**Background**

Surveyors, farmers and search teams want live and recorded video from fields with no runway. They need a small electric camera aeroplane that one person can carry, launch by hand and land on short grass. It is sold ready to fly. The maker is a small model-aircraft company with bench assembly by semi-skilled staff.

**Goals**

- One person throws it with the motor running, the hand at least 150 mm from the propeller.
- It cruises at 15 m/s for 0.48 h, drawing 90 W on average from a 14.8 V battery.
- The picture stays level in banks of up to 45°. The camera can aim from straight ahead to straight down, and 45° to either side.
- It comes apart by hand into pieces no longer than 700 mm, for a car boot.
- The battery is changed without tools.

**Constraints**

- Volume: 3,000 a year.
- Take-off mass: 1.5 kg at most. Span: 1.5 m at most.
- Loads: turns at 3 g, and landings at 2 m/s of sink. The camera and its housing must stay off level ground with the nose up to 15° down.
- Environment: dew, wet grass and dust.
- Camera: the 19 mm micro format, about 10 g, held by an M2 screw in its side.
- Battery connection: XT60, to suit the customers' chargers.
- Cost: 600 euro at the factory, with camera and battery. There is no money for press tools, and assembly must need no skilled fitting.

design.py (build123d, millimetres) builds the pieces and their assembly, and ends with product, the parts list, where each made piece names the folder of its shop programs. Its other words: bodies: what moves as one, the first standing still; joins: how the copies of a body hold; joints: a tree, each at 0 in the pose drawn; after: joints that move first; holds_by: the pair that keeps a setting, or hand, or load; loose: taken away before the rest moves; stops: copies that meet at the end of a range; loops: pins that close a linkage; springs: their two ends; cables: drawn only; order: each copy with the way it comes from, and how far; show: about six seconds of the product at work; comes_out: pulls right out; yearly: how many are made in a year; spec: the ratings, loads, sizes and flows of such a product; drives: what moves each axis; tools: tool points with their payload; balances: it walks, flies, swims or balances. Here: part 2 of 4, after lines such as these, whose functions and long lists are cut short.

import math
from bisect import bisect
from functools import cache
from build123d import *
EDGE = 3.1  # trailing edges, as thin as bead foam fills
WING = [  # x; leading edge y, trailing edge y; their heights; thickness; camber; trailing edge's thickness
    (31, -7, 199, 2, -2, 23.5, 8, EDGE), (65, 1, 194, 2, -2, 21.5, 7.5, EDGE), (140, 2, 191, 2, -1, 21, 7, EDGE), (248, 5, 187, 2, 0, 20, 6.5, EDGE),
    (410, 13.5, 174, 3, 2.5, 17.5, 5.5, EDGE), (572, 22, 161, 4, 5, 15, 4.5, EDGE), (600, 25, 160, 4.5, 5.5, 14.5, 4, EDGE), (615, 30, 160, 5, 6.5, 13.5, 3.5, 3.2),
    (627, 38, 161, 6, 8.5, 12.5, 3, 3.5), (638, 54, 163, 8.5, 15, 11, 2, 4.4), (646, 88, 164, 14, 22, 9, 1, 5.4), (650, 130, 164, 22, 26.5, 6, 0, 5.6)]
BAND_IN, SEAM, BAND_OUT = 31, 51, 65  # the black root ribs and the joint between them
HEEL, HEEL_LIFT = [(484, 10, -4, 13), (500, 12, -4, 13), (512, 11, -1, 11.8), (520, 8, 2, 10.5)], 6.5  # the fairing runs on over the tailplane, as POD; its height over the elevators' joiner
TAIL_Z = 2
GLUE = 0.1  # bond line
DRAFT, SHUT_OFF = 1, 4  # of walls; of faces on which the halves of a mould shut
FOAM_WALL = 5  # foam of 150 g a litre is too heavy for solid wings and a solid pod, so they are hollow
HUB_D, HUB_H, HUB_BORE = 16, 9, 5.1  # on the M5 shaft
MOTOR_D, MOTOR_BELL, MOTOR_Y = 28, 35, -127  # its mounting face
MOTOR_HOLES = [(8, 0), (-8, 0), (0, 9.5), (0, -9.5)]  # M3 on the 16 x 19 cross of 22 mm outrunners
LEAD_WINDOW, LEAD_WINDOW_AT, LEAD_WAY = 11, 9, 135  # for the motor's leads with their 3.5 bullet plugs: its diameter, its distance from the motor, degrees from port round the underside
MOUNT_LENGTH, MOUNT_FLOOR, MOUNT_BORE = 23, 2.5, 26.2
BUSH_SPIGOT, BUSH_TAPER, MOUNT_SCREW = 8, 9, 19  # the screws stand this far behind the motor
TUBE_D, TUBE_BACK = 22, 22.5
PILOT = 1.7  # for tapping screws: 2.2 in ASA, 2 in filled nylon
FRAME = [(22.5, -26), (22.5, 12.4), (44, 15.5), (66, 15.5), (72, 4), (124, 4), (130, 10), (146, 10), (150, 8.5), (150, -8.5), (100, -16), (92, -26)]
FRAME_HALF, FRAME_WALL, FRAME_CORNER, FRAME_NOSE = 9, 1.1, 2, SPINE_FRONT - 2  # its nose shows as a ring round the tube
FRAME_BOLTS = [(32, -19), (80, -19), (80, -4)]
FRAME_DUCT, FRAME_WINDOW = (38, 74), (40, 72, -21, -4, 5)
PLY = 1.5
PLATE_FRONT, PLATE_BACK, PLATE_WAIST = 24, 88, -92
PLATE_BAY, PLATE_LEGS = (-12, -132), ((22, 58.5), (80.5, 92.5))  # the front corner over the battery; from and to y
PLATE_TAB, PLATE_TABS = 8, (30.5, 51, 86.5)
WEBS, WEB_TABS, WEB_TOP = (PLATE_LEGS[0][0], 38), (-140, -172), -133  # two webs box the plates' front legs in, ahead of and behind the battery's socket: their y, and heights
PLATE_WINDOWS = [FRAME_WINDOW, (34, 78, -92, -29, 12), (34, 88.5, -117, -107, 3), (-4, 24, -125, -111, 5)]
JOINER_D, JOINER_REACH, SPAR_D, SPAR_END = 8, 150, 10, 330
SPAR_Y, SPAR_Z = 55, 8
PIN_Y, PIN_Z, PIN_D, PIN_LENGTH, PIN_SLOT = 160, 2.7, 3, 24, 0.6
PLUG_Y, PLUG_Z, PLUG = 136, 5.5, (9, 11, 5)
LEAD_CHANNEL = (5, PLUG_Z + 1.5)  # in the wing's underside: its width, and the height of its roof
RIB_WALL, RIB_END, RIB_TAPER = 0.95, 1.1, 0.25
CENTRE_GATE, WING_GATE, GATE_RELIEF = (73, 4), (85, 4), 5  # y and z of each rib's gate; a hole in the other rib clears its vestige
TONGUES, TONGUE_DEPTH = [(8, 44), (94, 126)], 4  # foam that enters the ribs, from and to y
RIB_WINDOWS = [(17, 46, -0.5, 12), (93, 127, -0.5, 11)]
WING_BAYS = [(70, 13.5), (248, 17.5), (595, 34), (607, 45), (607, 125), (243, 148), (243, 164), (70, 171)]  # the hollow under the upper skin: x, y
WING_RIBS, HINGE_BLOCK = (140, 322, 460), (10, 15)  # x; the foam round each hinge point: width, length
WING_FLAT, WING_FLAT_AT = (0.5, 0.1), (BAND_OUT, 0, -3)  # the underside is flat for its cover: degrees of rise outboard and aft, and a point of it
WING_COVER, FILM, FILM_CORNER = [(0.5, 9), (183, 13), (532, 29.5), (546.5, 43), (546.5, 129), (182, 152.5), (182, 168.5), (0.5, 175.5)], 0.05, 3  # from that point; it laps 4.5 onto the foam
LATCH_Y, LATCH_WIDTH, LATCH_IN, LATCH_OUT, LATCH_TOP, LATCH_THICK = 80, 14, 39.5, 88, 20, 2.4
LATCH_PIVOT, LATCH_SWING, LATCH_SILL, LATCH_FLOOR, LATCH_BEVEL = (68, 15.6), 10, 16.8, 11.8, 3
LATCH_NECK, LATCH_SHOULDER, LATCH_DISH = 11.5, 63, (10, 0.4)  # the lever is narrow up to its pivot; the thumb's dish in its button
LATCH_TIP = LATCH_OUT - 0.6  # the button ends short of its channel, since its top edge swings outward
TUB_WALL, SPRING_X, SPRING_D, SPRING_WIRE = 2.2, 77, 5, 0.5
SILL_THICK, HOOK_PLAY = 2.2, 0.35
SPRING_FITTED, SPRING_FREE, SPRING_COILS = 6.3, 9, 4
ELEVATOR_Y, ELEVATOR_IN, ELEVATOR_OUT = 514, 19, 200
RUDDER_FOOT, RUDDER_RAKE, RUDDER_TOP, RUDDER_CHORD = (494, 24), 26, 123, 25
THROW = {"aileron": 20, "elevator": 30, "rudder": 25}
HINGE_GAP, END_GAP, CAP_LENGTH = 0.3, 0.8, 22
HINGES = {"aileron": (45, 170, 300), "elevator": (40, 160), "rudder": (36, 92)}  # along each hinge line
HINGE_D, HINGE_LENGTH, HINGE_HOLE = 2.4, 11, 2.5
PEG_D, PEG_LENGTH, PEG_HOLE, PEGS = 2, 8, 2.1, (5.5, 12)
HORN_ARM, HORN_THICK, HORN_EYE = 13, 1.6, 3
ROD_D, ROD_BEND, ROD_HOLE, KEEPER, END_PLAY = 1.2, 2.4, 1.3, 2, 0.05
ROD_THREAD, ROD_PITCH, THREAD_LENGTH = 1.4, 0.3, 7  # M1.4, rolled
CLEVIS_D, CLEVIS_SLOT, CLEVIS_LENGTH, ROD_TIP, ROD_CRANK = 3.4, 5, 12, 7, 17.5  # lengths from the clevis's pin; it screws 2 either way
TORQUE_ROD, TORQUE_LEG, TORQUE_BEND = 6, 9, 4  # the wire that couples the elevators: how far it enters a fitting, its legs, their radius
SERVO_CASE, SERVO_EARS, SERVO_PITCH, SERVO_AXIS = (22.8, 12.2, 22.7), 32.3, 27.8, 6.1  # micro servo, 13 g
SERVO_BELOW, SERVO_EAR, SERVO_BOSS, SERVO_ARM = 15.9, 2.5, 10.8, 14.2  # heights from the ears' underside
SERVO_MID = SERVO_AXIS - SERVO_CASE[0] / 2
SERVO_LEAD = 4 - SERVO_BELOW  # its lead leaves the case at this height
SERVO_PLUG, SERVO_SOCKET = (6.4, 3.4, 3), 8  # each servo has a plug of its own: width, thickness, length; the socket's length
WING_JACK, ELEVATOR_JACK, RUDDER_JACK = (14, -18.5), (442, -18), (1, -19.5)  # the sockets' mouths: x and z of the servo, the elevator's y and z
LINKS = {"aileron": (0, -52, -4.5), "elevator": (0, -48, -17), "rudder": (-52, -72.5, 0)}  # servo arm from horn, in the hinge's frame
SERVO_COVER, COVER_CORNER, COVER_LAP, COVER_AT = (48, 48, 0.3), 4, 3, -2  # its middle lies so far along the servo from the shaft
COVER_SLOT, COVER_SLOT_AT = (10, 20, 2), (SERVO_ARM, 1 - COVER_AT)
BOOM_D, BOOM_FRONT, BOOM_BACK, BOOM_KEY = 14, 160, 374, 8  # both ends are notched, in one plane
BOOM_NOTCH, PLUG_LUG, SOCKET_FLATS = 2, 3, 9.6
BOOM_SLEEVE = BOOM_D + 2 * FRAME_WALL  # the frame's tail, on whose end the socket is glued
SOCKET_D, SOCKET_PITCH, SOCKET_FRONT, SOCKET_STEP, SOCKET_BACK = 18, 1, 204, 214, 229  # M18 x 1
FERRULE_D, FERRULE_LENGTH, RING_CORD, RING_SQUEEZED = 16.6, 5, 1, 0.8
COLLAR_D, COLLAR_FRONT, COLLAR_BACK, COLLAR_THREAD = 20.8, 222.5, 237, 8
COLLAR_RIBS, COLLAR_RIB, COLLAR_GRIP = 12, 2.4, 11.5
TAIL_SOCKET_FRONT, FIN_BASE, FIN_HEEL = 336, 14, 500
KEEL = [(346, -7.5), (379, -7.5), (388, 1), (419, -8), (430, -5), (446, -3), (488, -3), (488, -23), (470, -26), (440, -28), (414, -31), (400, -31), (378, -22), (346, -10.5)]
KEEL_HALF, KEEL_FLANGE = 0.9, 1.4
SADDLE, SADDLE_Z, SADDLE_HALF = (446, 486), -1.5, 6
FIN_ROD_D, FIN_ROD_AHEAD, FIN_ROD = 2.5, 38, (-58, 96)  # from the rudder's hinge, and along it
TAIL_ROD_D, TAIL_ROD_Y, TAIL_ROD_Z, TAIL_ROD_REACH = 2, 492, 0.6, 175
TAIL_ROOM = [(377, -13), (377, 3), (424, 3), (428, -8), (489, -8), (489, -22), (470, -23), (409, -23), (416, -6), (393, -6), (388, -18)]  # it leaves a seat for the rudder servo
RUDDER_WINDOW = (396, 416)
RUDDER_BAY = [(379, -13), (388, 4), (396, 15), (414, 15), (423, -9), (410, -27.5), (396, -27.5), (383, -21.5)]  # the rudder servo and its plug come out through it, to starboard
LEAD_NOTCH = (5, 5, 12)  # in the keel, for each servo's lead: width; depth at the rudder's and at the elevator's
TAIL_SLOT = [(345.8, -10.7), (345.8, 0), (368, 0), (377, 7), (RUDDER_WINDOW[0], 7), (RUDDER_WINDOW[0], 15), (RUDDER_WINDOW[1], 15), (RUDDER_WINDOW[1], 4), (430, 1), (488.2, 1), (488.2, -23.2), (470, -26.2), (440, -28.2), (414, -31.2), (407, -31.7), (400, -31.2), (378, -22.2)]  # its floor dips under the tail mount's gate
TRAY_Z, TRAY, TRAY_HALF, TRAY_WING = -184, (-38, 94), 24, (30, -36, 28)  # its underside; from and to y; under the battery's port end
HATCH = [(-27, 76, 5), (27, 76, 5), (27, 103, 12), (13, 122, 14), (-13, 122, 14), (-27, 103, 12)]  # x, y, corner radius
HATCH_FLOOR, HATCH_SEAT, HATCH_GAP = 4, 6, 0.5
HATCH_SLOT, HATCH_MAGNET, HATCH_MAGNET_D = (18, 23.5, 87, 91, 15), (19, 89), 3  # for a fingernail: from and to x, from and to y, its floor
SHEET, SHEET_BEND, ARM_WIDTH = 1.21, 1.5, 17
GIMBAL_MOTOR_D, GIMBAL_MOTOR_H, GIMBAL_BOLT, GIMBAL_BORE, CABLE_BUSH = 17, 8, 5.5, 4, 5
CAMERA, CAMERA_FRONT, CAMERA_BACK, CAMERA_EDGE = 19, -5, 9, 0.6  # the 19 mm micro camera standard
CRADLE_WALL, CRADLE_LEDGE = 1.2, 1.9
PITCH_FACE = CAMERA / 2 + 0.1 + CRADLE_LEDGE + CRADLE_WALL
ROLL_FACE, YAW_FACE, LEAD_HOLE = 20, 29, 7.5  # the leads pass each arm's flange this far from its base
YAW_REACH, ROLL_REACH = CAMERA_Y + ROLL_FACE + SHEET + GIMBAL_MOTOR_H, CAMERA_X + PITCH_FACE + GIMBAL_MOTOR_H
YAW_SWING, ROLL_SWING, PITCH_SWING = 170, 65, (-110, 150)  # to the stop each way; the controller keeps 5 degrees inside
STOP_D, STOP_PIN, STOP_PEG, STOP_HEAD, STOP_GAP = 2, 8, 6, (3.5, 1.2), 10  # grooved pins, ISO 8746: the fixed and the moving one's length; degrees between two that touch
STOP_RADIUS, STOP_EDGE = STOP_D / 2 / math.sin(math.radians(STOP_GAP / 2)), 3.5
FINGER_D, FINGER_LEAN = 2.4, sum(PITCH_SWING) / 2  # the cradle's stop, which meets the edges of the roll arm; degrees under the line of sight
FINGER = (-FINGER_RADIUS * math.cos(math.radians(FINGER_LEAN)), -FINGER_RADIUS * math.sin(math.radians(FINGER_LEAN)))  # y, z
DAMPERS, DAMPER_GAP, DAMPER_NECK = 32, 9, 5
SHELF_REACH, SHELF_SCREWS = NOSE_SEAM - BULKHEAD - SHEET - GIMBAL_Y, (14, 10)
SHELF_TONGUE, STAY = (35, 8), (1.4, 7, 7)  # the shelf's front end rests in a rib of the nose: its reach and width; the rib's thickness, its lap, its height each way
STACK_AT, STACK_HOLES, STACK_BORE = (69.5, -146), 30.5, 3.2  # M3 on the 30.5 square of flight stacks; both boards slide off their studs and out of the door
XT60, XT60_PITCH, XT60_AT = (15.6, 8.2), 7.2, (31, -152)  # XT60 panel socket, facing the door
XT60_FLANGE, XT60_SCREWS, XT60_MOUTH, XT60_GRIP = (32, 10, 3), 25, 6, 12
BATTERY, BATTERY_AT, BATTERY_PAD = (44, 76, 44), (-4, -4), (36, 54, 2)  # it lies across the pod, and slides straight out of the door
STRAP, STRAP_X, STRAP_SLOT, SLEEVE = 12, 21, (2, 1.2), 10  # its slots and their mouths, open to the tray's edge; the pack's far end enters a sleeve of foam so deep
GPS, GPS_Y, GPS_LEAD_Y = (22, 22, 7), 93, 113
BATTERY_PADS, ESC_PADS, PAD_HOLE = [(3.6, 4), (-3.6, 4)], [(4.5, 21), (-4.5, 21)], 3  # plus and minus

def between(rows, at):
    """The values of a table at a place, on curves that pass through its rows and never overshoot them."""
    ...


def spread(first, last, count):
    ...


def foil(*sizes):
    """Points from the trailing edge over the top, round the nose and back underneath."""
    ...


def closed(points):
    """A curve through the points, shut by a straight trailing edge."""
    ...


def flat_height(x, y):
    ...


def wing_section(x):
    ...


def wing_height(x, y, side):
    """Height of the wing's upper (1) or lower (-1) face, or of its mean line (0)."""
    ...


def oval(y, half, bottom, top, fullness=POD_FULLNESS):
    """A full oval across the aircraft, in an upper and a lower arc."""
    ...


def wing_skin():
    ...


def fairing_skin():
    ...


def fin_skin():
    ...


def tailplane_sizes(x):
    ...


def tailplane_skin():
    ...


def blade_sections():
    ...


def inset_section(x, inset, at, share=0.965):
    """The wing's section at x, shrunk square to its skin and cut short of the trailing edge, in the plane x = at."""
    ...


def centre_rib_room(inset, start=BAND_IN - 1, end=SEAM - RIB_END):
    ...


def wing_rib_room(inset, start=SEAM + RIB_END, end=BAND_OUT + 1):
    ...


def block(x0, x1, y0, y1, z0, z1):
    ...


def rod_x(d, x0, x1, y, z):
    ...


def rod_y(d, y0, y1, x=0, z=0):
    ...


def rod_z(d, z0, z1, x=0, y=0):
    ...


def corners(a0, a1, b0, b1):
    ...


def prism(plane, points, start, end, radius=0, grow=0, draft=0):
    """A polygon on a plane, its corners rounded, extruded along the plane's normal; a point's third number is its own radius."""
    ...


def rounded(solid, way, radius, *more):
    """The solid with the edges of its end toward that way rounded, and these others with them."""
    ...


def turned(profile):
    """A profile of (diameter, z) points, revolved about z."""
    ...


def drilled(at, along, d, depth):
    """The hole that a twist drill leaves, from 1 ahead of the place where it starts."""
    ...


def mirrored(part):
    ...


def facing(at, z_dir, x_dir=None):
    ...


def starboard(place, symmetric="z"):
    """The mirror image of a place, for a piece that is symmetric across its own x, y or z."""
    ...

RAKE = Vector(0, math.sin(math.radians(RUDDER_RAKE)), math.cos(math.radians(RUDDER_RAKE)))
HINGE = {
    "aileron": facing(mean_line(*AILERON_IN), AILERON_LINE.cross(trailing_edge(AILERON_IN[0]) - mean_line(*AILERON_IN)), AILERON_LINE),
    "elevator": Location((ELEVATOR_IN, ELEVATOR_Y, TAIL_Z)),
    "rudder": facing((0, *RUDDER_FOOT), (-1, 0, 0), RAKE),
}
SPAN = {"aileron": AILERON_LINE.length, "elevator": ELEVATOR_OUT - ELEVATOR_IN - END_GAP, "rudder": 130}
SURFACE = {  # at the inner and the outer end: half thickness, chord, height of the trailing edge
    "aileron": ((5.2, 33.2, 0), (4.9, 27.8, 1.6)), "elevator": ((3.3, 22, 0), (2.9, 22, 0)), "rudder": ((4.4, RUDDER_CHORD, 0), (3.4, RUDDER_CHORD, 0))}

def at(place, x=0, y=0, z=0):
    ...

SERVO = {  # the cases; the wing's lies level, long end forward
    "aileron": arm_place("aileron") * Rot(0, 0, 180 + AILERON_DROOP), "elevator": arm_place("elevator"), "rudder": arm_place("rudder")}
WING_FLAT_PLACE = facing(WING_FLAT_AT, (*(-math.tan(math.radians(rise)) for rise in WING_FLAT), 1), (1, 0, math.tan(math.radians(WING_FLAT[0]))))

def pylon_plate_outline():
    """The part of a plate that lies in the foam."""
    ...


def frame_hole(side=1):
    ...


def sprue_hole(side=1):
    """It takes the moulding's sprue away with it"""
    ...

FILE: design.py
def frame_rooms():
    """The hollow of a frame half with its duct, round the bosses; then the seats of the tubes and the ways for the wires."""
    back, floor = FRAME[8][0], FRAME_HALF - FRAME_WALL
    with BuildPart() as hollow:
        add([prism(Plane.YZ, FRAME, 0, floor, FRAME_CORNER, -FRAME_WALL, DRAFT), prism(Plane.YZ, corners(*FRAME_DUCT, -30, -20), 0, floor, draft=SHUT_OFF)])
        for d, (y, z) in [(JOINER_D + 3, (SPAR_Y, SPAR_Z)), *[(5.4, bolt) for bolt in FRAME_BOLTS]]:
            add(Solid.make_cone(d / 2, d / 2 + 0.15, FRAME_HALF - 1, Plane((0, y, z), z_dir=(1, 0, 0))), mode=Mode.SUBTRACT)
        add(prism(Plane.YZ, corners(SPAR_Y - 4.5, SPAR_Y + 4.5, SPAR_Z, FRAME[2][1]), FRAME_HALF - 1, 0, draft=DRAFT), mode=Mode.SUBTRACT)  # ties the joiner's boss to the roof
    return [rounded(hollow.part.solid(), (1, 0, 0), FRAME_WALL / 2),
            rod_y(TUBE_D + GLUE, FRAME_NOSE - 1, TUBE_BACK), rod_y(BOOM_D + 0.15, BOOM_FRONT, SOCKET_STEP + 1), rod_y(11.1, back, BOOM_FRONT) & block(-9, (SOCKET_FLATS + GLUE) / 2, 0, 200, -9, 9),
            rod_y(13, TUBE_BACK, PLATE_FRONT + 1), rod_y(8, back - 3, back), rod_z(6, 0, 10, 0, GPS_LEAD_Y)]


def make_frame_left(holes=True):
    hollow, *ways = frame_rooms()
    with BuildPart() as frame:
        add(rounded(prism(Plane.YZ, FRAME, 0, FRAME_HALF, FRAME_CORNER, draft=DRAFT), (1, 0, 0), 1.5 * FRAME_WALL))
        add([rod_y(TUBE_D + 2 * FRAME_WALL, FRAME_NOSE, PLATE_FRONT), rod_y(BOOM_SLEEVE, FRAME[8][0] - FRAME_WALL, SOCKET_STEP)])
        add([block(-20, 0, -50, 250, -40, 40), hollow], mode=Mode.SUBTRACT)
        for passage in ways:
            add(passage, mode=Mode.SUBTRACT)
        add(block(6.15, BOOM_D / 2 + 0.5, BOOM_FRONT, BOOM_FRONT + BOOM_KEY - 0.5, 0.1 - BOOM_NOTCH / 2, BOOM_NOTCH / 2 - 0.1))  # keys the boom
        add([rod_x(JOINER_D + GLUE, -1, 20, SPAR_Y, SPAR_Z), plug_window(FRAME_HALF - 2 * FRAME_WALL, FRAME_HALF + 1, 0.3, -DRAFT), *[rod_x(2.7, -1, 20, y, z) for y, z in FRAME_BOLTS]], mode=Mode.SUBTRACT)
        add(prism(Plane.YZ, corners(*FRAME_WINDOW[:4]), FRAME_HALF + 1, 1, FRAME_WINDOW[4], draft=DRAFT), mode=Mode.SUBTRACT)
        if holes:
            add([drilled(*frame_hole()), drilled(*sprue_hole())], mode=Mode.SUBTRACT)
    return frame.part


def make_frame_right(holes=True):
    return mirrored(make_frame_left(holes))


def make_pylon_plate():
    """Flat: its x is the aircraft's y, its y the aircraft's z. It hangs the tray from the frame, and carries the electronics."""
    (front, low), ((first, inner), (second, last)), foot = PLATE_BAY, PLATE_LEGS, TRAY_Z + PLY
    arch = STACK_AT[1] + ESC_PADS[0][1] + 4
    below = [(last, PLATE_WAIST - 10), (last, foot), (second, foot), (second, arch), (inner, arch), (inner, foot), (first, foot), (first, low), (front, low), (front, PLATE_WAIST - 14)]
    with BuildPart() as plate:
        with BuildSketch():
            Polygon(*(pylon_plate_outline() + below)[::-1], align=None)
            with Locations(*[(y, TRAY_Z + PLY / 2) for y in PLATE_TABS]):
                Rectangle(PLATE_TAB, PLY)
            with Locations(*[(y + PLY / 2, z) for y in WEBS for z in WEB_TABS]):
                Rectangle(PLY + 0.2, PLATE_TAB + 0.2, mode=Mode.SUBTRACT)
            with Locations(*FRAME_BOLTS):
                Circle(1.35, mode=Mode.SUBTRACT)
            with Locations((SPAR_Y, SPAR_Z)):
                Circle(JOINER_D / 2 + 0.1, mode=Mode.SUBTRACT)
            with Locations(STACK_AT):
                with GridLocations(STACK_HOLES, STACK_HOLES, 2, 2):
                    Circle(STACK_BORE / 2, mode=Mode.SUBTRACT)
            with Locations(XT60_AT):
                Rectangle(XT60[1] + 0.4, XT60[0] + 0.4, mode=Mode.SUBTRACT)
                with GridLocations(0, XT60_SCREWS, 1, 2):
                    Circle(1.35, mode=Mode.SUBTRACT)
            for y0, y1, z0, z1, radius in PLATE_WINDOWS:
                with Locations(((y0 + y1) / 2, (z0 + z1) / 2)):
                    RectangleRounded(y1 - y0, z1 - z0, radius, mode=Mode.SUBTRACT)
        extrude(amount=PLY)
    return plate.part


def make_plate_web():
    """Flat: its x is the aircraft's, its y the aircraft's z. Tabbed into both plates and the tray, it bears the push and pull of the battery's plug."""
    with BuildPart() as web:
        with BuildSketch():
            Polygon(*corners(-FRAME_HALF, FRAME_HALF, TRAY_Z + PLY, WEB_TOP), align=None)
            with Locations(*[(0, z) for z in WEB_TABS]):
                Rectangle(2 * (FRAME_HALF + PLY), PLATE_TAB)
            with Locations((0, TRAY_Z + PLY / 2)):
                Rectangle(PLATE_TAB, PLY)
        extrude(amount=PLY)
    return web.part


def make_battery_tray():
    (reach, front, back), (slot, mouth) = TRAY_WING, STRAP_SLOT
    with BuildPart() as tray:
        with BuildSketch():
            with Locations((0, sum(TRAY) / 2)):
                RectangleRounded(2 * TRAY_HALF, TRAY[1] - TRAY[0], 5)
            with Locations((reach / 2, (front + back) / 2)):
                RectangleRounded(reach, back - front, 4)
            for side in (1, -1):
                with Locations((STRAP_X, BATTERY_AT[1] + side * (BATTERY[0] + slot) / 2)):
                    Rectangle(STRAP + 2, slot, mode=Mode.SUBTRACT)
                with Locations((reach, BATTERY_AT[1] + side * (BATTERY[0] / 2 + slot - mouth / 2))):
                    Rectangle(STRAP, mouth, mode=Mode.SUBTRACT)  # the strap's loop slides in from the door, and stays behind the nib
            with Locations(*[(side * (FRAME_HALF + PLY / 2), y) for side in (1, -1) for y in PLATE_TABS]):
                Rectangle(PLY + 0.2, PLATE_TAB + 0.2, mode=Mode.SUBTRACT)
            with Locations(*[(0, y + PLY / 2) for y in WEBS]):
                Rectangle(PLATE_TAB + 0.2, PLY + 0.2, mode=Mode.SUBTRACT)
            with Locations(*[(0, y) for y in (BATTERY_AT[1], STACK_AT[0])]):
                RectangleRounded(24, 18, 4, mode=Mode.SUBTRACT)
        extrude(amount=PLY)
    return tray.part


def make_aerial_deck():
    x, y = HATCH_MAGNET
    with BuildPart() as deck:
        add(prism(Plane.XY, HATCH, 0, HATCH_SEAT - HATCH_FLOOR, grow=-GLUE))
        with Locations((x, y), (-x, y)):
            Hole(HATCH_MAGNET_D / 2 + 0.05)
        with Locations((0, GPS_LEAD_Y)):
            Hole(3)
        with Locations((0, GPS_Y)):
            Hole(7.5)
    return deck.part


# ---- Wings ----
def plug_window(start, end, grow, draft=DRAFT):
    """The root plug's outline, grown, from one x to another."""
    return prism(Plane.YZ, corners(PLUG_Y - PLUG[1] / 2, PLUG_Y + PLUG[1] / 2, PLUG_Z - PLUG[2] / 2, PLUG_Z + PLUG[2] / 2), start, end, grow=grow, draft=draft)


def sleeve(d, root, tip, y, z):
    """A drafted boss or core pin along x, of that diameter at its tip."""
    return Solid.make_cone(d / 2 + 0.011 * abs(tip - root), d / 2, abs(tip - root), Plane((root, y, z), z_dir=(tip - root, 0, 0)))


def lead_in(d, way, y, z):
    return Solid.make_cone(d / 2 + 0.8, d / 2 - 0.1, 0.9, Plane((SEAM, y, z), z_dir=(way, 0, 0)))


def latch_notch():
    half = LATCH_NECK / 2 + 0.6
    return prism(Plane.YZ, corners(LATCH_Y - half, LATCH_Y + half, LATCH_SILL, 30), SEAM + 0.01, LATCH_IN - 0.5, draft=DRAFT)


def rib_windows(gate):
    """Two that lighten the end wall, and the relief for the other rib's gate."""
    return [*[prism(Plane.YZ, corners(*window), SEAM - 3, SEAM + 3, 4) for window in RIB_WINDOWS], rod_x(GATE_RELIEF, SEAM - 3, SEAM + 3, *gate)]


def pin_slot(grow, root, tip):
    """The rear pin's oblong seat, grown: it takes up the scatter of the distance between pin and joiner."""
    half = PIN_D / 2 + 0.1 + grow
    return prism(Plane.YZ, corners(PIN_Y - half - PIN_SLOT / 2, PIN_Y + half + PIN_SLOT / 2, PIN_Z - half, PIN_Z + half), tip, root, half - 0.2, draft=-0.6)


@cache
def centre_rib_hollow():
    """Round the joiner's sleeve."""
    room = centre_rib_room(RIB_WALL) - sleeve(JOINER_D + 2.8, SEAM - RIB_END + 0.5, 37, SPAR_Y, SPAR_Z)
    return rounded(room.solid(), (1, 0, 0), RIB_END / 2)


def centre_rib_holes():
    return [sleeve(JOINER_D + GLUE, BAND_IN, SEAM, SPAR_Y, SPAR_Z), pin_slot(0, BAND_IN, SEAM - 0.5), plug_window(SEAM, SEAM - PLUG[0], GLUE / 2, -DRAFT)]


def make_centre_rib_left():
    wall = SEAM - RIB_END
    with BuildPart() as rib:
        add(Solid.make_loft([wing_section(BAND_IN), inset_section(SEAM, RIB_TAPER, SEAM, 1)], ruled=True))
        add(centre_rib_hollow(), mode=Mode.SUBTRACT)
        add([pin_slot(1.1, wall + 0.5, 42), plug_window(wall + 0.5, wall - 2.9, 1.3)])
        add(block(SEAM - SILL_THICK, wall + 0.5, LATCH_Y - 10, LATCH_Y + 10, LATCH_SILL - 6, LATCH_SILL + 1))  # the sill that the latch hooks behind
        for hole in (*centre_rib_holes(), *rib_windows(WING_GATE), lead_in(PIN_D + 0.2, -1, PIN_Y, PIN_Z), latch_notch()):
            add(hole, mode=Mode.SUBTRACT)
    return rib.part


def make_centre_rib_right():
    return mirrored(make_centre_rib_left())


def latch_floor(x):
    return LATCH_FLOOR + (x - SEAM) * 0.012


def latch_tub(grow, bottom, top, start=SEAM, centre=LATCH_OUT - LATCH_WIDTH / 2):
    """The lever's round-ended outline, grown, widening toward the root, between two heights that close in outboard."""
    half, lean = LATCH_WIDTH / 2 + grow, (centre - start) * 0.012
    with BuildPart() as tub:
        with BuildSketch():
            with BuildLine():
                Polyline((centre, LATCH_Y + half), (start, LATCH_Y + half + lean), (start, LATCH_Y - half - lean), (centre, LATCH_Y - half))
                ThreePointArc((centre, LATCH_Y - half), (centre + half, LATCH_Y), (centre, LATCH_Y + half))
            make_face()
        extrude(amount=40)
        add(prism(Plane.XZ, [(SEAM - 10, bottom - 0.12), (SEAM + 50, bottom + 0.6), (SEAM + 50, top - 0.6), (SEAM - 10, top + 0.12)], -120, 0), mode=Mode.INTERSECT)
    return tub.part


def latch_rim(x):
    return LATCH_TOP + 0.4 - (x - SEAM) * 0.012


def latch_bevel():
    """The channel's edges are bevelled, the wider toward the root, so that the mould shuts there at an angle"""
    centre, sections = LATCH_OUT - LATCH_WIDTH / 2, []
    for x in (SEAM - 1, centre):
        half, top = LATCH_WIDTH / 2 + 0.3 + (centre - x) * math.tan(math.radians(LATCH_BEVEL)), latch_rim(x)
        side = [(half - 3, top - 1.5), (half, top), (half, 28)]
        sections.append(Wire.make_polygon([(x, LATCH_Y + y, z) for y, z in (*side, *[(-y, z) for y, z in side[::-1]])]))
    return Solid.make_loft(sections, ruled=True)


def wing_rib_mouths():
    """What opens toward the root: the lever's channel, the spring's groove in its floor, and the joiner's lead-in."""
    seat = LATCH_TOP - LATCH_THICK - SPRING_FITTED - (latch_floor(SPRING_X) - LATCH_FLOOR)
    channel, groove = latch_tub(0.3, LATCH_FLOOR, 30, SEAM - 1), latch_tub((SPRING_D - LATCH_WIDTH) / 2 + 0.2, seat, 29, SEAM - 1, SPRING_X)
    return [rounded(channel.solid(), (0, 0, -1), RIB_END / 2), rounded(groove.solid(), (0, 0, -1), 0.3), latch_bevel(), lead_in(JOINER_D + 0.3, 1, SPAR_Y, SPAR_Z)]


def latch_pin_hole(side=1, d=2.05):
    return (side * LATCH_PIVOT[0], LATCH_Y - 9.7, LATCH_PIVOT[1]), (0, 1, 0), d, 19.45


def make_wing_rib_left(holes=True):
    wall = SEAM + RIB_END
    with BuildPart() as rib:
        add(Solid.make_loft([wing_section(SEAM), inset_section(BAND_OUT, RIB_TAPER, BAND_OUT, 1)], ruled=True))
        add(rounded((wing_rib_room(RIB_WALL) - sleeve(SPAR_D + 2.8, wall - 0.5, BAND_OUT - 0.5, SPAR_Y, SPAR_Z)).solid(), (-1, 0, 0), RIB_END / 2), mode=Mode.SUBTRACT)
        add([sleeve(PIN_D + 2.4, wall - 0.5, SEAM + PIN_LENGTH / 2, PIN_Y, PIN_Z), plug_window(wall - 0.5, wall + 2.9, 1.3)])
        add(latch_tub(0.3 + TUB_WALL, LATCH_FLOOR - 2, latch_rim(SEAM)))
        for hole in (*wing_rib_mouths(), *rib_windows(CENTRE_GATE), rod_x(JOINER_D + 0.3, SEAM, BAND_OUT, SPAR_Y, SPAR_Z), sleeve(SPAR_D + GLUE, BAND_OUT, wall, SPAR_Y, SPAR_Z),
                     sleeve(PIN_D + 0.05, BAND_OUT, SEAM, PIN_Y, PIN_Z), plug_window(SEAM, SEAM + PLUG[0], GLUE / 2, -DRAFT)):
            add(hole, mode=Mode.SUBTRACT)
        if holes:
            add(drilled(*latch_pin_hole()), mode=Mode.SUBTRACT)
    return rib.part


def make_wing_rib_right(holes=True):
    return mirrored(make_wing_rib_left(holes))


def make_latch(holes=True):
    half, neck, under, (px, pz) = LATCH_WIDTH / 2, LATCH_NECK / 2, LATCH_TOP - LATCH_THICK, LATCH_PIVOT
    flank = [(LATCH_IN, neck, 1), (LATCH_SHOULDER, neck, 4), (LATCH_SHOULDER + 3, half, 4), (LATCH_TIP, half, half - 0.1)]
    swing, hook, toe, heel = math.radians(LATCH_SWING), SEAM - SILL_THICK - HOOK_PLAY, SEAM + 3, LATCH_OUT - half - 1
    drop = pz - latch_floor(heel)
    stop = (px + (heel - px) * math.cos(swing) + drop * math.sin(swing), pz + (heel - px) * math.sin(swing) - drop * math.cos(swing))  # meets the floor at full swing
    with BuildPart() as latch:
        add(prism(Plane.XY, [(x, LATCH_Y + side * y, r) for side in (-1, 1) for x, y, r in flank[::-side]], under, LATCH_TOP))
        chamfer(latch.edges().group_by(Axis.Z)[-1], 0.5)
        add(Solid.make_cone(LATCH_DISH[0] / 2, LATCH_DISH[0] / 2 - 1.5, LATCH_DISH[1], Plane((LATCH_TIP - half, LATCH_Y, LATCH_TOP), z_dir=(0, 0, -1))), mode=Mode.SUBTRACT)
        for side in (1, -1):
            add(prism(Plane.XY, corners(toe - 1, stop[0] + 0.1, *sorted((LATCH_Y + side * half, LATCH_Y + side * (half - 2.4)))), under, 10, draft=DRAFT))
        add(prism(Plane.XZ, [(toe - 2, latch_floor(toe)), (toe + 2, latch_floor(toe)), (toe + 6, 13.2), (px + 2, 13.2), stop, (stop[0] + 1, stop[1] + 0.5), (stop[0] + 1, 5), (toe - 2, 5)], -120, 0), mode=Mode.SUBTRACT)
        add(prism(Plane.XZ, [(hook, under), (hook, LATCH_SILL - 2), (hook - 0.8, LATCH_SILL - 2), (hook - 3.6, under)], -LATCH_Y - neck + 0.5, -LATCH_Y + neck - 0.5))  # hook with its ramp
        add(Solid.make_cone(1.8, 1.6, 2, Plane((SPRING_X, LATCH_Y, under), z_dir=(0, 0, -1))))  # spigot for the spring
        if holes:
            add(drilled(*latch_pin_hole(d=2.1)), mode=Mode.SUBTRACT)
    return latch.part


def make_latch_spring():
    return make_tube(SPRING_D, SPRING_D - 2 * SPRING_WIRE, SPRING_FITTED)


def hinge_holes(name, way, side=1):
    """The jig's holes for the hinge points: way 1 in the moving surface and in its frame, -1 in the fixed one."""
    place = HINGE[name] if way < 0 else Location()
    holes = [(at(place, x), Plane(place).y_dir * way) for x in HINGES[name]]
    return [(Vector(side * p.X, p.Y, p.Z), Vector(side * v.X, v.Y, v.Z), HINGE_HOLE, HINGE_LENGTH + 0.5) for p, v in holes]


def cover_place():
    """The servo cover's frame: on the wing's flat underside, x outboard along the servo's shaft, z up."""
    flat, servo = Plane(WING_FLAT_PLACE), Plane(SERVO["aileron"])
    x, y, _ = at(SERVO["aileron"], COVER_AT, -SERVO_CASE[1] / 2)
    return facing((x, y, flat_height(x, y)), flat.z_dir, servo.x_dir.cross(flat.z_dir))


def servo_window(grow):
    x, y = (size / 2 + grow for size in SERVO_COVER[:2])
    return cover_place() * prism(Plane.XY, corners(-x, x, -y, y), -30, 30, COVER_CORNER)


def under_the_skin(x):
    """The section of all that lies a wall's thickness under the wing's upper face."""
    front, back = between(WING, x)[:2]
    places = [front + (back - front) * (0.04 + 0.9 * t**1.7) for t in spread(0, 1, 10)]
    top = [(x, y, wing_height(x, y, 1) - FOAM_WALL * math.hypot(1, (wing_height(x, y + 0.1, 1) - wing_height(x, y - 0.1, 1)) / 0.2)) for y in places]
    return Wire([Edge.make_spline(top), *Wire.make_polygon([top[-1], (x, places[-1], -20), (x, places[0], -20), top[0]], close=False).edges()])

@cache
def wing_pockets():
    """What is moulded into the wing's underside: bays between ribs and the spar's web, and room for spar, servo, plug and lead"""
    (length, width, height), servo, (jack, mouth), (wide, long) = SERVO_CASE, SERVO["aileron"], WING_JACK, HINGE_BLOCK
    spar, top, half, (high, thick) = SPAR_D / 2 + GLUE / 2, width / 2 + GLUE, FOAM_WALL / 2, (size / 2 + GLUE / 2 for size in SERVO_PLUG[:2])
    back, lead = at(servo, jack, 0, mouth - SERVO_SOCKET), LEAD_CHANNEL[0] / 2
    hinges = [at(HINGE["aileron"], x) for x in HINGES["aileron"]]
    root = [(WING_BAYS[0][0] + (z - WING_FLAT_AT[2]) * math.tan(math.radians(SHUT_OFF)), z) for z in (-20, 30)]  # this wall leans, since the latch's tub cuts a window in it
    walls = [prism(Plane.XZ, [(0, -20), *root, (0, 30)], -200, 10), block(0, SPAR_END + FOAM_WALL, SPAR_Y - half, SPAR_Y + half, -30, 40), servo_window(0.5), *[block(x - half, x + half, -10, 200, -30, 40) for x in WING_RIBS],
             *[block(p.X - wide / 2, p.X + wide / 2, p.Y - long, 200, -30, 40) for p in hinges]]
    bays = Solid.make_loft([under_the_skin(x) for x in spread(BAND_OUT, max(WING_BAYS)[0] + 1, 10)]) & prism(Plane.XY, WING_BAYS, -15, 30, 3)
    return [
        bays - walls,
        rod_x(2 * spar, BAND_OUT - 1, SPAR_END + 1, SPAR_Y, SPAR_Z),
        block(BAND_OUT - 1, SPAR_END + 1, SPAR_Y - spar, SPAR_Y + spar, -20, SPAR_Z),
        servo * block(SERVO_AXIS - length - GLUE, SERVO_AXIS + GLUE, -20, top, -SERVO_BELOW - GLUE, SERVO_BOSS),
        servo * block(SERVO_MID - SERVO_EARS / 2 - 0.2, SERVO_MID + SERVO_EARS / 2 + 0.2, -20, top, -0.2, SERVO_EAR + 0.2),
        servo * block(-10, 10, -20, top, height - SERVO_BELOW, SERVO_ARM + 4),
        servo * block(0, jack + 4.5, -20, high + 1, mouth, 0),
        servo * block(jack - thick, jack + thick, -20, high, mouth - SERVO_SOCKET - 4, mouth + 1),
        prism(Plane.XY, [(BAND_OUT - 1, PLUG_Y - lead), (120, PLUG_Y - lead), (back.X - 8, back.Y - 2), (back.X - 8, back.Y + 3), (120, PLUG_Y + lead), (BAND_OUT - 1, PLUG_Y + lead)], -20, LEAD_CHANNEL[1]),
    ]


@cache
def make_wing_left(holes=True):
    with BuildPart() as wing:
        add(wing_skin())
        add(HINGE["aileron"] * block(-END_GAP, SPAN["aileron"] + END_GAP, -HINGE_GAP, 60, -20, 20), mode=Mode.SUBTRACT)
        for pocket in wing_pockets():
            add(pocket, mode=Mode.SUBTRACT)
        add([wing_rib_room(RIB_WALL + GLUE) & block(BAND_OUT - TONGUE_DEPTH, BAND_OUT, *tongue, -20, 30) for tongue in TONGUES])
        add(latch_tub(0.3 + TUB_WALL + GLUE, LATCH_FLOOR - 2 - GLUE, 30), mode=Mode.SUBTRACT)
        if holes:
            add([drilled(*hole) for hole in hinge_holes("aileron", -1)], mode=Mode.SUBTRACT)
    return wing.part


def make_wing_right(holes=True):
    return mirrored(make_wing_left(holes))


def make_wing_cover():
    """Polyester film, bonded over the wing's bays and shrunk tight; turned over, it fits the other wing"""
    with BuildPart() as cover:
        add(prism(Plane.XY, WING_COVER, -FILM, 0, FILM_CORNER))
        add(WING_FLAT_PLACE.inverse() * servo_window(-COVER_LAP), mode=Mode.SUBTRACT)
    return cover.part


def make_servo_cover():
    with BuildPart() as cover:
        with BuildSketch():
            RectangleRounded(*SERVO_COVER[:2], COVER_CORNER)
            with Locations(COVER_SLOT_AT):
                RectangleRounded(*COVER_SLOT, mode=Mode.SUBTRACT)  # the arm swings through it
        extrude(amount=SERVO_COVER[2])
    return cover.part


# ---- Control surfaces, each in its hinge's frame ----
def surface_sizes(name, x):
    return [a + (b - a) * x / SPAN[name] for a, b in zip(*SURFACE[name])]


def surface_section(name, x, inset=0.0):
    """A wedge whose nose is bevelled for the throw."""
    half, chord, lift = surface_sizes(name, x)
    shoulder = HINGE_GAP + (half - 0.5) * math.tan(math.radians(THROW[name]))
    top = [(HINGE_GAP + inset, 0.5), (shoulder + inset, half - inset), (chord - inset, EDGE / 2 - inset)]
    return Wire.make_polygon([(x, y, side * z + lift * (y > shoulder + 1)) for side in (1, -1) for y, z in top[::side]])


def peg_holes(name, side=1):
    return [(Vector(side * CAP_LENGTH, y, 0), Vector(side, 0, 0), PEG_HOLE, PEG_LENGTH + 1) for y in PEGS]


def surface(name, holes, trim=None):
    with BuildPart() as foam:
        add(Solid.make_loft([surface_section(name, CAP_LENGTH), surface_section(name, SPAN[name])], ruled=True))
        if trim:
            add(trim, mode=Mode.SUBTRACT)
        if holes:
            add([drilled(*hole) for hole in hinge_holes(name, 1) + peg_holes(name)], mode=Mode.SUBTRACT)
    return foam.part


def make_aileron_left(holes=True):
    return surface("aileron", holes)


def make_aileron_right(holes=True):
    return mirrored(make_aileron_left(holes))


def make_elevator(holes=True):
    return surface("elevator", holes)


def make_rudder(holes=True):
    return surface("rudder", holes, HINGE["rudder"].inverse() * block(-20, 20, 400, 700, RUDDER_TOP - END_GAP, 300))


def cap_rooms(name, wall=1):
    """The hollow in a horn fitting, open at its inner end; the elevator's is a slot for the bent end of its joiner"""
    half, chord, _ = surface_sizes(name, 0)
    height = lambda y: half - (half - EDGE / 2) * y / chord - wall
    front, back = 4, chord * (half - 2.1) / (half - EDGE / 2)
    outline = [(front, -height(front)), (back, -height(back)), (back, height(back)), (front, height(front))]
    if name == "elevator":
        outline = corners(PEGS[0] - PEG_D / 2 - GLUE, PEGS[0] + TORQUE_LEG + 0.5, -PEG_D / 2 - GLUE, PEG_D / 2 + GLUE)
    return [prism(Plane.YZ, outline, 0, CAP_LENGTH - 1.5, draft=0.6)]


def horn_fitting(name, horn=True):
    """Closes a surface's inner end and is pegged to it."""
    half = surface_sizes(name, 0)[0]
    with BuildPart() as fitting:
        add(Solid.make_loft([surface_section(name, 0, -0.1), surface_section(name, CAP_LENGTH, 0.12)], ruled=True))
        if horn:
            with BuildSketch(Plane.YZ):
                Polygon((3, 1 - half), (2.4, -half - 2), (-HORN_EYE, -HORN_ARM), (HORN_EYE, -HORN_ARM - 0.5), (14, -1.5), align=None)
                with Locations((0, -HORN_ARM)):
                    Circle(HORN_EYE)
            extrude(amount=HORN_THICK, dir=(1, 0, 0))
            add(rod_x(ROD_HOLE, -1, 5, 0, -HORN_ARM), mode=Mode.SUBTRACT)
        add(cap_rooms(name), mode=Mode.SUBTRACT)
        for y in PEGS:
            add(Solid.make_cone(PEG_D / 2, PEG_D / 2 - 0.1, PEG_LENGTH, Plane((CAP_LENGTH, y, 0), z_dir=(1, 0, 0))))
    return fitting.part


def make_aileron_horn_left():
    return horn_fitting("aileron")


def make_aileron_horn_right():
    return mirrored(horn_fitting("aileron"))


def make_elevator_horn():
    return mirrored(horn_fitting("elevator"))


def make_elevator_cap():
    return horn_fitting("elevator", horn=False)


def make_rudder_horn():
    return horn_fitting("rudder")


def pushrod_path(name):
    """The wire's corners in its own plane: x along the hinge, y from the servo's arm to the horn. It hooks through the arm, and its threaded end stands square to the hinge.

    A rod that slants pushes along its hook, and has room there for a second keeper."""
    along, ahead, low = LINKS[name]
    run = math.hypot(ahead, low)
    stand = HORN_THICK + END_PLAY + (KEEPER + ROD_BEND / 2 if along else ROD_BEND + 0.3)
    return [(along - END_PLAY - KEEPER - 0.8, 0), (along + stand, 0), (HORN_THICK / 2, run - ROD_CRANK), (HORN_THICK / 2, run - ROD_TIP)]


def pushrod_place(name):
    _, ahead, low = LINKS[name]
    return HINGE[name] * Pos(0, ahead, low - HORN_ARM) * Rot(math.degrees(math.atan2(-low, -ahead)), 0, 0)


def clevis_place(name):
    return pushrod_place(name) * Pos(HORN_THICK / 2, math.hypot(*LINKS[name][1:]), 0)


def bent_wire(points, d, radius):
    with BuildPart() as wire:
        with BuildLine() as path:
            FilletPolyline(*points, radius=radius)
        with BuildSketch(Plane((*points[0], 0), z_dir=Vector(points[1]) - Vector(points[0]))):
            Circle(d / 2)
        sweep(path=path.line)
    return wire.part


def pushrod(name):
    points = pushrod_path(name)
    x, tip = points[-1]
    with BuildPart() as rod:
        add(bent_wire(points, ROD_D, ROD_BEND))
        add(rod_y(ROD_THREAD, tip - THREAD_LENGTH, tip, x))
    return rod.part


TORQUE_PATH = [(side * (ELEVATOR_IN + TORQUE_ROD), y) for side in (-1, 1) for y in (0, TORQUE_LEG)[::side]]


def make_elevator_joiner():
    """Its legs lie in the slots of both fittings, and so set the halves in line."""
    return bent_wire(TORQUE_PATH, PEG_D, TORQUE_BEND)


def make_aileron_rod():
    return pushrod("aileron")


def make_elevator_rod():
    return pushrod("elevator")


def make_rudder_rod():
    return pushrod("rudder")


# ---- Tail ----
def fin_rod(d, start=FIN_ROD[0], end=FIN_ROD[1]):
    return HINGE["rudder"] * rod_x(d, start, end, -FIN_ROD_AHEAD, 0)


@cache
def tail_pockets():
    """What is moulded into the glue face of each fairing half"""
    return [rod_y(BOOM_D + 2.8, TAIL_SOCKET_FRONT, BOOM_BACK + 3.5), prism(Plane.YZ, TAIL_ROOM, -1, 10.4), prism(Plane.YZ, TAIL_SLOT, -1, SERVO_CASE[1] / 2 + GLUE), fin_rod(FIN_ROD_D + GLUE, -42, 0)]


def tailplane_slot():
    return Solid.extrude(Face(closed([(-1, y, z) for y, z in foil(*tailplane_sizes(0))])), (40, 0, 0))


def fairing_windows(side):
    """To port, the rudder servo's arm swings in one. To starboard both servos come out, the elevator's plug through the notch ahead"""
    if side > 0:
        return [block(0, 30, *RUDDER_WINDOW, 2.5, FIN_BASE + 1)]
    ears, half_width = SERVO_EARS / 2 + 0.3, SERVO_CASE[1] / 2 + 0.3
    window = SERVO["elevator"] * block(SERVO_MID - ears, SERVO_MID + ears, -half_width, half_width, 0, 30)
    (mouth, z), high = ELEVATOR_JACK, SERVO_PLUG[0] / 2 + 0.5
    return [window, block(0, 30, mouth, at(SERVO["elevator"]).Y, z - high, z + high), prism(Plane.YZ, RUDDER_BAY, -1, 30)]


@cache
def fairing_half():
    with BuildPart() as half:
        add([fairing_skin(), fin_skin()])
        add(block(0, 30, 300, 600, -60, FIN_BASE), mode=Mode.INTERSECT)
        add(block(-1, 30, FIN_HEEL, 600, TAIL_Z, 30), mode=Mode.SUBTRACT)
        add((Solid.make_loft([oval(*row) for row in HEEL]) & block(0, 30, 300, 600, TAIL_Z, 30)) - block(-1, 30, ELEVATOR_Y - 1, 600, 0, HEEL_LIFT))
        for pocket in (tailplane_slot(), *tail_pockets()):
            add(pocket, mode=Mode.SUBTRACT)
    return half.part


def make_fairing_left():
    with BuildPart() as half:
        add(fairing_half())
        add(fairing_windows(1), mode=Mode.SUBTRACT)
    return half.part


def make_fairing_right():
    return mirrored(fairing_half() - fairing_windows(-1))


def make_servo_lid():
    """It shuts the rudder servo's bay, and lies on the servo"""
    with BuildPart() as lid:
        add([fairing_skin(), fin_skin()])
        add(prism(Plane.YZ, RUDDER_BAY, -SERVO_CASE[1] / 2 - GLUE, -30, grow=-0.3), mode=Mode.INTERSECT)
        add(block(-40, 0, 300, 600, FIN_BASE - 0.3, 30), mode=Mode.SUBTRACT)
    return lid.part


def fin_groove():
    half = FIN_ROD_D / 2 + GLUE / 2
    return [fin_rod(2 * half, -45, FIN_ROD[1] + 1), HINGE["rudder"] * block(-45, FIN_ROD[1] + 1, -FIN_ROD_AHEAD - half, -FIN_ROD_AHEAD + half, 0, 20)]


def make_fin(holes=True):
    with BuildPart() as fin:
        add(fin_skin())
        add([block(-30, 30, 300, 600, -10, FIN_BASE), block(-30, 30, FIN_HEEL, 600, 0, RUDDER_FOOT[1])], mode=Mode.SUBTRACT)
        add(HINGE["rudder"] * block(-END_GAP - KEEPER, 200, -HINGE_GAP, 60, -20, 20) & block(-30, 30, 400, 700, 0, RUDDER_TOP), mode=Mode.SUBTRACT)
        for groove in fin_groove():  # on the starboard side
            add(groove, mode=Mode.SUBTRACT)
        if holes:
            add([drilled(*hole) for hole in hinge_holes("rudder", -1)], mode=Mode.SUBTRACT)
    return fin.part


def tailplane_pockets():
    half = TAIL_ROD_D / 2 + GLUE / 2
    return [
        rod_x(2 * half, -TAIL_ROD_REACH - 1, TAIL_ROD_REACH + 1, TAIL_ROD_Y, TAIL_ROD_Z),
        block(-TAIL_ROD_REACH - 1, TAIL_ROD_REACH + 1, TAIL_ROD_Y - half, TAIL_ROD_Y + half, -20, TAIL_ROD_Z),
        block(-SADDLE_HALF - GLUE, SADDLE_HALF + GLUE, SADDLE[0] - GLUE, SADDLE[1] + GLUE, -20, SADDLE_Z),
    ]


def make_tailplane(holes=True):
    with BuildPart() as tailplane:
        add(tailplane_skin())
        add(block(-ELEVATOR_OUT, ELEVATOR_OUT, ELEVATOR_Y - HINGE_GAP, 600, -20, 20), mode=Mode.SUBTRACT)
        for pocket in tailplane_pockets():
            add(pocket, mode=Mode.SUBTRACT)
        add(prism(Plane.XY, corners(-1.5, 1.5, 437, 445), -20, 20, 1), mode=Mode.SUBTRACT)  # the fin rod passes
        if holes:
            add([drilled(*hole) for side in (1, -1) for hole in hinge_holes("elevator", -1, side)], mode=Mode.SUBTRACT)
    return tailplane.part


SERVO_HOLES = (SERVO_MID - SERVO_PITCH / 2, SERVO_MID + SERVO_PITCH / 2)


def on_keel(features, radius=KEEL_FLANGE / 2):
    """The tail mount's keel with these features, rounded at their roots on its sides."""
    with BuildPart() as keel:
        add(prism(Plane.YZ, KEEL, -KEEL_HALF, KEEL_HALF))
        add(features)
        fillet([edge for edge in keel.edges(Select.NEW) if edge.length > 4 and all(abs(abs((edge @ t).X) - KEEL_HALF) < 1e-3 for t in (0, 0.5, 1))], radius)
    return keel.part


def tail_mount_holes():
    return [(at(HINGE["rudder"], -45, -FIN_ROD_AHEAD), -RAKE, FIN_ROD_D + 0.05, -45 - FIN_ROD[0])]


def tail_socket_bore():
    """Drafted, but for four ribs that line the boom up, and two keys that enter its notches."""
    ribs = [block(BOOM_D / 2 + 0.03, 9, TAIL_SOCKET_FRONT + 1, BOOM_BACK, -0.7, 0.7).rotate(Axis.Y, 45 + 90 * k) for k in range(4)]
    keys = [block(6.15, 9, BOOM_BACK - BOOM_KEY + 0.5, BOOM_BACK, 0.05 - BOOM_NOTCH / 2, BOOM_NOTCH / 2 - 0.05).rotate(Axis.Y, 180 * k) for k in range(2)]
    bore = Solid.make_cone(BOOM_D / 2 + 0.06, BOOM_D / 2 + 0.4, BOOM_BACK - TAIL_SOCKET_FRONT, Plane((0, BOOM_BACK, 0), z_dir=(0, -1, 0)))
    return bore - ribs - keys + rod_y(10, BOOM_BACK - 1, BOOM_BACK + 2)


def make_tail_mount(holes=True):
    (length, width, _), rudder, elevator = SERVO_CASE, SERVO["rudder"], starboard(SERVO["elevator"], "y")
    (wide, deep, long), lead = LEAD_NOTCH, SERVO_LEAD
    rod = [(p.Y, p.Z) for p in (at(HINGE["rudder"], u, v - FIN_ROD_AHEAD) for u, v in corners(FIN_ROD[0] - 2, -48, -3, 3))]
    screw, *pads = at(elevator, SERVO_HOLES[0]), *[at(elevator, SERVO_HOLES[1], side * (wide / 2 + 1.8)) for side in (1, -1)]
    with BuildPart() as mount:
        add(on_keel(rod_y(BOOM_D + 2.6, TAIL_SOCKET_FRONT, BOOM_BACK + 2)))
        flange = [*KEEL[-4:], *[(y, z + KEEL_FLANGE) for y, z in KEEL[:-5:-1]]]
        for outline, reach in [(corners(*SADDLE, SADDLE_Z - 1.6, SADDLE_Z), SADDLE_HALF), (flange, 2.9), (rod, 2.2)]:
            add(on_keel([prism(Plane.YZ, outline, 0, side * reach, draft=0.6 if reach > 3 else 0) for side in (1, -1)]))
        add(on_keel([sleeve(d, 0, p.X, p.Y, p.Z) for d, p in ((4.4, screw), *[(3, pad) for pad in pads])], KEEL_HALF / 2))  # the elevator servo's ears: one is screwed, one lies on two pads beside its lead
        add(rudder * block(SERVO_AXIS - length - 0.2, SERVO_AXIS + 0.2, -9, 9, -SERVO_BELOW - 0.3, 20), mode=Mode.SUBTRACT)
        add(rudder * block(SERVO_MID - 18, SERVO_MID + 18, -9, 9, 0, 20), mode=Mode.SUBTRACT)
        add(rudder * block(SERVO_AXIS, SERVO_AXIS + deep, -9, 9, lead - wide / 2, lead + wide / 2), mode=Mode.SUBTRACT)
        add(rod_x(PILOT, -10, 2, screw.Y, screw.Z), mode=Mode.SUBTRACT)
        add(elevator * block(SERVO_AXIS - length - 0.2, SERVO_AXIS + 0.2, -width / 2 - 0.1, width / 2 + 0.1, -20, 1), mode=Mode.SUBTRACT)
        add(elevator * block(SERVO_AXIS, SERVO_AXIS + long, -wide / 2, wide / 2, -20, 1), mode=Mode.SUBTRACT)
        add(tail_socket_bore(), mode=Mode.SUBTRACT)
        if holes:
            add([drilled(*hole) for hole in tail_mount_holes()], mode=Mode.SUBTRACT)
    return mount.part


# ---- Round pieces, along z from their front face ----
MOUNT_PROFILE = [(7, 0), (MOTOR_D - 1, 0), (MOTOR_D, 0.5), (MOTOR_D, MOUNT_LENGTH), (MOUNT_BORE + 0.6, MOUNT_LENGTH), (MOUNT_BORE, MOUNT_LENGTH - 0.3), (MOUNT_BORE, MOUNT_FLOOR), (7, MOUNT_FLOOR)]
BUSH_PROFILE = [(TUBE_D + GLUE, 0), (MOUNT_BORE - 0.9, 0), (MOUNT_BORE - 0.08, 0.5), (MOUNT_BORE - 0.08, BUSH_SPIGOT), (MOTOR_D, BUSH_SPIGOT), (MOTOR_D, BUSH_SPIGOT + 2),
                (TUBE_D + 2, BUSH_SPIGOT + BUSH_TAPER), (TUBE_D + GLUE, BUSH_SPIGOT + BUSH_TAPER)]
SOCKET_LENGTH, COLLAR_LENGTH, COLLAR_LIP = SOCKET_BACK - SOCKET_FRONT, COLLAR_BACK - COLLAR_FRONT, SOCKET_BACK + FERRULE_LENGTH + RING_SQUEEZED - COLLAR_FRONT
SOCKET_PROFILE = [(BOOM_SLEEVE + GLUE, 0), (SOCKET_D, 0), (SOCKET_D, SOCKET_LENGTH - 0.6), (SOCKET_D - 1.2, SOCKET_LENGTH), (BOOM_D + 0.7, SOCKET_LENGTH), (BOOM_D + GLUE, SOCKET_LENGTH - 0.3),
                  (BOOM_D + GLUE, SOCKET_STEP - SOCKET_FRONT), (BOOM_SLEEVE + GLUE, SOCKET_STEP - SOCKET_FRONT)]
FERRULE_PROFILE = [(BOOM_D + GLUE, 0), (FERRULE_D, 0), (FERRULE_D, FERRULE_LENGTH - 0.3), (FERRULE_D - 0.6, FERRULE_LENGTH), (BOOM_D + GLUE, FERRULE_LENGTH)]
COLLAR_PROFILE = [(SOCKET_D - SOCKET_PITCH - 0.05, 0), (COLLAR_D, 0), (COLLAR_D - 0.4, COLLAR_LENGTH - 2), (COLLAR_D - 3, COLLAR_LENGTH), (BOOM_D + 0.3, COLLAR_LENGTH), (BOOM_D + 0.35, COLLAR_LIP),
                  (SOCKET_D - SOCKET_PITCH - 0.3, COLLAR_LIP)]
COLLAR_HOLE = ((0, 0, 0), (0, 0, 1), SOCKET_D - SOCKET_PITCH, COLLAR_LIP - 0.9)
LEAD_OUT = Vector(math.cos(math.radians(LEAD_WAY)), math.sin(math.radians(LEAD_WAY)), 0)


def cross_holes(z, d, outside):
    return [((side * outside / 2, 0, z), (-side, 0, 0), d, 4) for side in (1, -1)]


def mount_holes():
    window = (LEAD_OUT * MOTOR_D / 2 + Vector(0, 0, LEAD_WINDOW_AT), -LEAD_OUT, LEAD_WINDOW, 3)
    return [*[((x, y, 0), (0, 0, 1), 3.4, MOUNT_FLOOR + 1) for x, y in MOTOR_HOLES], *cross_holes(MOUNT_SCREW, 2.2, MOTOR_D), window]


def bush_holes(d=2):
    """Tapped M2."""
    return cross_holes(MOUNT_SCREW - MOUNT_LENGTH + BUSH_SPIGOT, d, MOUNT_BORE)


def make_motor_mount():
    with BuildPart() as mount:
        add(turned(MOUNT_PROFILE))
        add([drilled(*hole) for hole in mount_holes()], mode=Mode.SUBTRACT)
    return mount.part


def make_tube_bush():
    with BuildPart() as bush:
        add(turned(BUSH_PROFILE))
        add([drilled(*hole) for hole in bush_holes()], mode=Mode.SUBTRACT)
    return bush.part


def make_boom_socket():
    return turned(SOCKET_PROFILE)


def make_ferrule():
    return turned(FERRULE_PROFILE)


def make_collar(holes=True):
    with BuildPart() as collar:
        add(turned(COLLAR_PROFILE))
        with PolarLocations(COLLAR_D / 2 - 0.2, COLLAR_RIBS):
            Cone(COLLAR_RIB / 2, COLLAR_RIB / 2 - 0.2, COLLAR_GRIP, align=(Align.CENTER, Align.CENTER, Align.MIN))
        if holes:
            add([drilled(*COLLAR_HOLE), rod_z(SOCKET_D, 0, COLLAR_THREAD)], mode=Mode.SUBTRACT)
    return collar.part


def make_propeller(holes=True):
    with BuildPart() as propeller:
        with BuildSketch():
            Circle(HUB_D / 2)
        extrude(amount=HUB_H / 2, both=True, taper=DRAFT)
        with PolarLocations(0, 2):
            add(Solid.make_loft(blade_sections()))
        with BuildSketch(Plane.XY.offset(-HUB_H / 2)):
            with PolarLocations((HUB_D + HUB_BORE) / 4, 6):
                Circle(1.2)
        extrude(amount=HUB_H - 2.5, taper=DRAFT, mode=Mode.SUBTRACT)  # the hub is cored from behind
        if holes:
            Hole(HUB_BORE / 2)
    return propeller.part


# ---- Gimbal ----
ROLL_STOPS = [(STOP_RADIUS * math.cos(math.radians(ROLL_SWING + STOP_GAP)), side * STOP_RADIUS * math.sin(math.radians(ROLL_SWING + STOP_GAP))) for side in (1, -1)]  # to starboard of the roll axis, and over it
BRACKETS = {  # width; the base's overhang; from its middle to the flange; the flange's height; in BRACKET_HOLES, the holes in base and flange (along, across, d)
    "yaw": (ARM_WIDTH, ARM_WIDTH / 2, YAW_REACH, YAW_FACE + STOP_RADIUS + STOP_EDGE),
    "roll": (ARM_WIDTH, STOP_RADIUS + STOP_EDGE, ROLL_REACH, ROLL_FACE + ARM_WIDTH / 2),
    "shelf": (DAMPERS + 12, DAMPERS / 2 + 6, SHELF_REACH, SHELF_SCREWS[1] + 5),
}
MOTOR_FACE = [(0, 0, CABLE_BUSH + GLUE), (0, GIMBAL_BOLT, 2.2), (0, -GIMBAL_BOLT, 2.2)]
DAMPER_HOLES = [(a * DAMPERS / 2, b * DAMPERS / 2, DAMPER_NECK) for a in (1, -1) for b in (1, -1)]
PLATE_STOP = (-STOP_RADIUS, 0)
BRACKET_HOLES = {
    "yaw": ([*MOTOR_FACE, (STOP_RADIUS, 0, STOP_D)], [(LEAD_HOLE, 0, CABLE_BUSH), *[(YAW_FACE + y, 0, d) for _, y, d in MOTOR_FACE], *[(YAW_FACE - z, -x, STOP_D) for x, z in ROLL_STOPS]]),
    "roll": ([*MOTOR_FACE, (-STOP_RADIUS, 0, STOP_D)], [(LEAD_HOLE, 0, CABLE_BUSH), *[(ROLL_FACE, y, d) for _, y, d in MOTOR_FACE]]),
    "shelf": ([(0, 0, 26), (DAMPERS - 5, 0, 10), (DAMPERS - 3, 14, 11), (DAMPERS - 3, -14, 11), *DAMPER_HOLES], [(SHELF_SCREWS[1], side * SHELF_SCREWS[0], 2.4) for side in (1, -1)]),
}
BRACKET_CORNER = {"yaw": ARM_WIDTH / 2 - 0.5, "roll": ARM_WIDTH / 2 - 0.5, "shelf": 4}
BRACKET_TONGUES = {"shelf": [(-DAMPERS / 2 - 5, side * (SHELF_TONGUE[1] / 2 + 3), 0) if root else (-SHELF_TONGUE[0], side * SHELF_TONGUE[1] / 2, 2) for side in (1, -1) for root in (True, False)[::side]]}


def bracket(name):
    """An angle of sheet: its base lies on z = 0, its flange stands up at +x."""
    (width, overhang, reach, height), (in_base, in_flange), half = BRACKETS[name], BRACKET_HOLES[name], BRACKETS[name][0] / 2
    with BuildPart() as angle:
        add(prism(Plane.XZ, [(-overhang, 0), (reach + SHEET, 0, SHEET_BEND + SHEET), (reach + SHEET, SHEET + height), (reach, SHEET + height), (reach, SHEET, SHEET_BEND), (-overhang, SHEET)], -half, half))
        fillet(angle.edges().filter_by(Axis.Z).group_by(Axis.X)[0] + angle.edges().filter_by(Axis.X).group_by(Axis.Z)[-1], BRACKET_CORNER[name])
        if name in BRACKET_TONGUES:
            add(prism(Plane.XY, BRACKET_TONGUES[name], 0, SHEET))
        add([rod_z(d, -1, SHEET + 1, x, y) for x, y, d in in_base] + [rod_x(d, reach - 1, reach + SHEET + 1, y, SHEET + z) for z, y, d in in_flange], mode=Mode.SUBTRACT)
    return angle.part


def make_yaw_arm():
    return bracket("yaw")


def make_roll_arm():
    return bracket("roll")


def make_gimbal_shelf():
    return bracket("shelf")


def make_gimbal_plate(pin_hole=STOP_D):
    with BuildPart() as plate:
        with BuildSketch():
            RectangleRounded(DAMPERS + 11, DAMPERS + 11, 5.5)
            with PolarLocations(DAMPERS - 2, 4):
                Circle(14, mode=Mode.SUBTRACT)
            for x, y, d in [*MOTOR_FACE, *DAMPER_HOLES, (*PLATE_STOP, pin_hole)]:
                with Locations((x, y)):
                    Circle(d / 2, mode=Mode.SUBTRACT)
        extrude(amount=SHEET)
    return plate.part


def cradle_room():
    half = CAMERA / 2 + 0.1
    across = Plane((0, 0, 0), x_dir=(1, 0, 0), z_dir=(0, 1, 0))
    ledge = [(half + 0.13, half - 1.3), (PITCH_FACE - CRADLE_WALL, half - 1.3)]
    outline = [(-half - 0.13, half + 0.13), (half + 0.13, half + 0.13), *ledge, *[(x, -z) for x, z in ledge[::-1]], (half + 0.13, -half - 0.13), (-half - 0.13, -half - 0.13)]
    room = prism(across, outline, CAMERA_FRONT, CAMERA_BACK, draft=0.6)
    return rounded(room, (0, 1, 0), CRADLE_WALL / 2, *room.edges().group_by(Axis.Y)[1])


def cradle_ear(start, end):
    (y, z), half = FINGER, FINGER_D / 2 + 0.3
    return prism(Plane.YZ, [(CAMERA_FRONT, z + 5), (y, z + half), (y, z - half), (CAMERA_FRONT, z - 5)], start, end)


def cradle_stop():
    """A finger on an ear ahead of the cradle's mouth; it reaches past the pitch motor to the roll arm."""
    return cradle_ear(PITCH_FACE - CRADLE_WALL, PITCH_FACE) + rod_x(FINGER_D, PITCH_FACE - CRADLE_WALL, PITCH_FACE + GIMBAL_MOTOR_H + SHEET + 0.5, *FINGER)
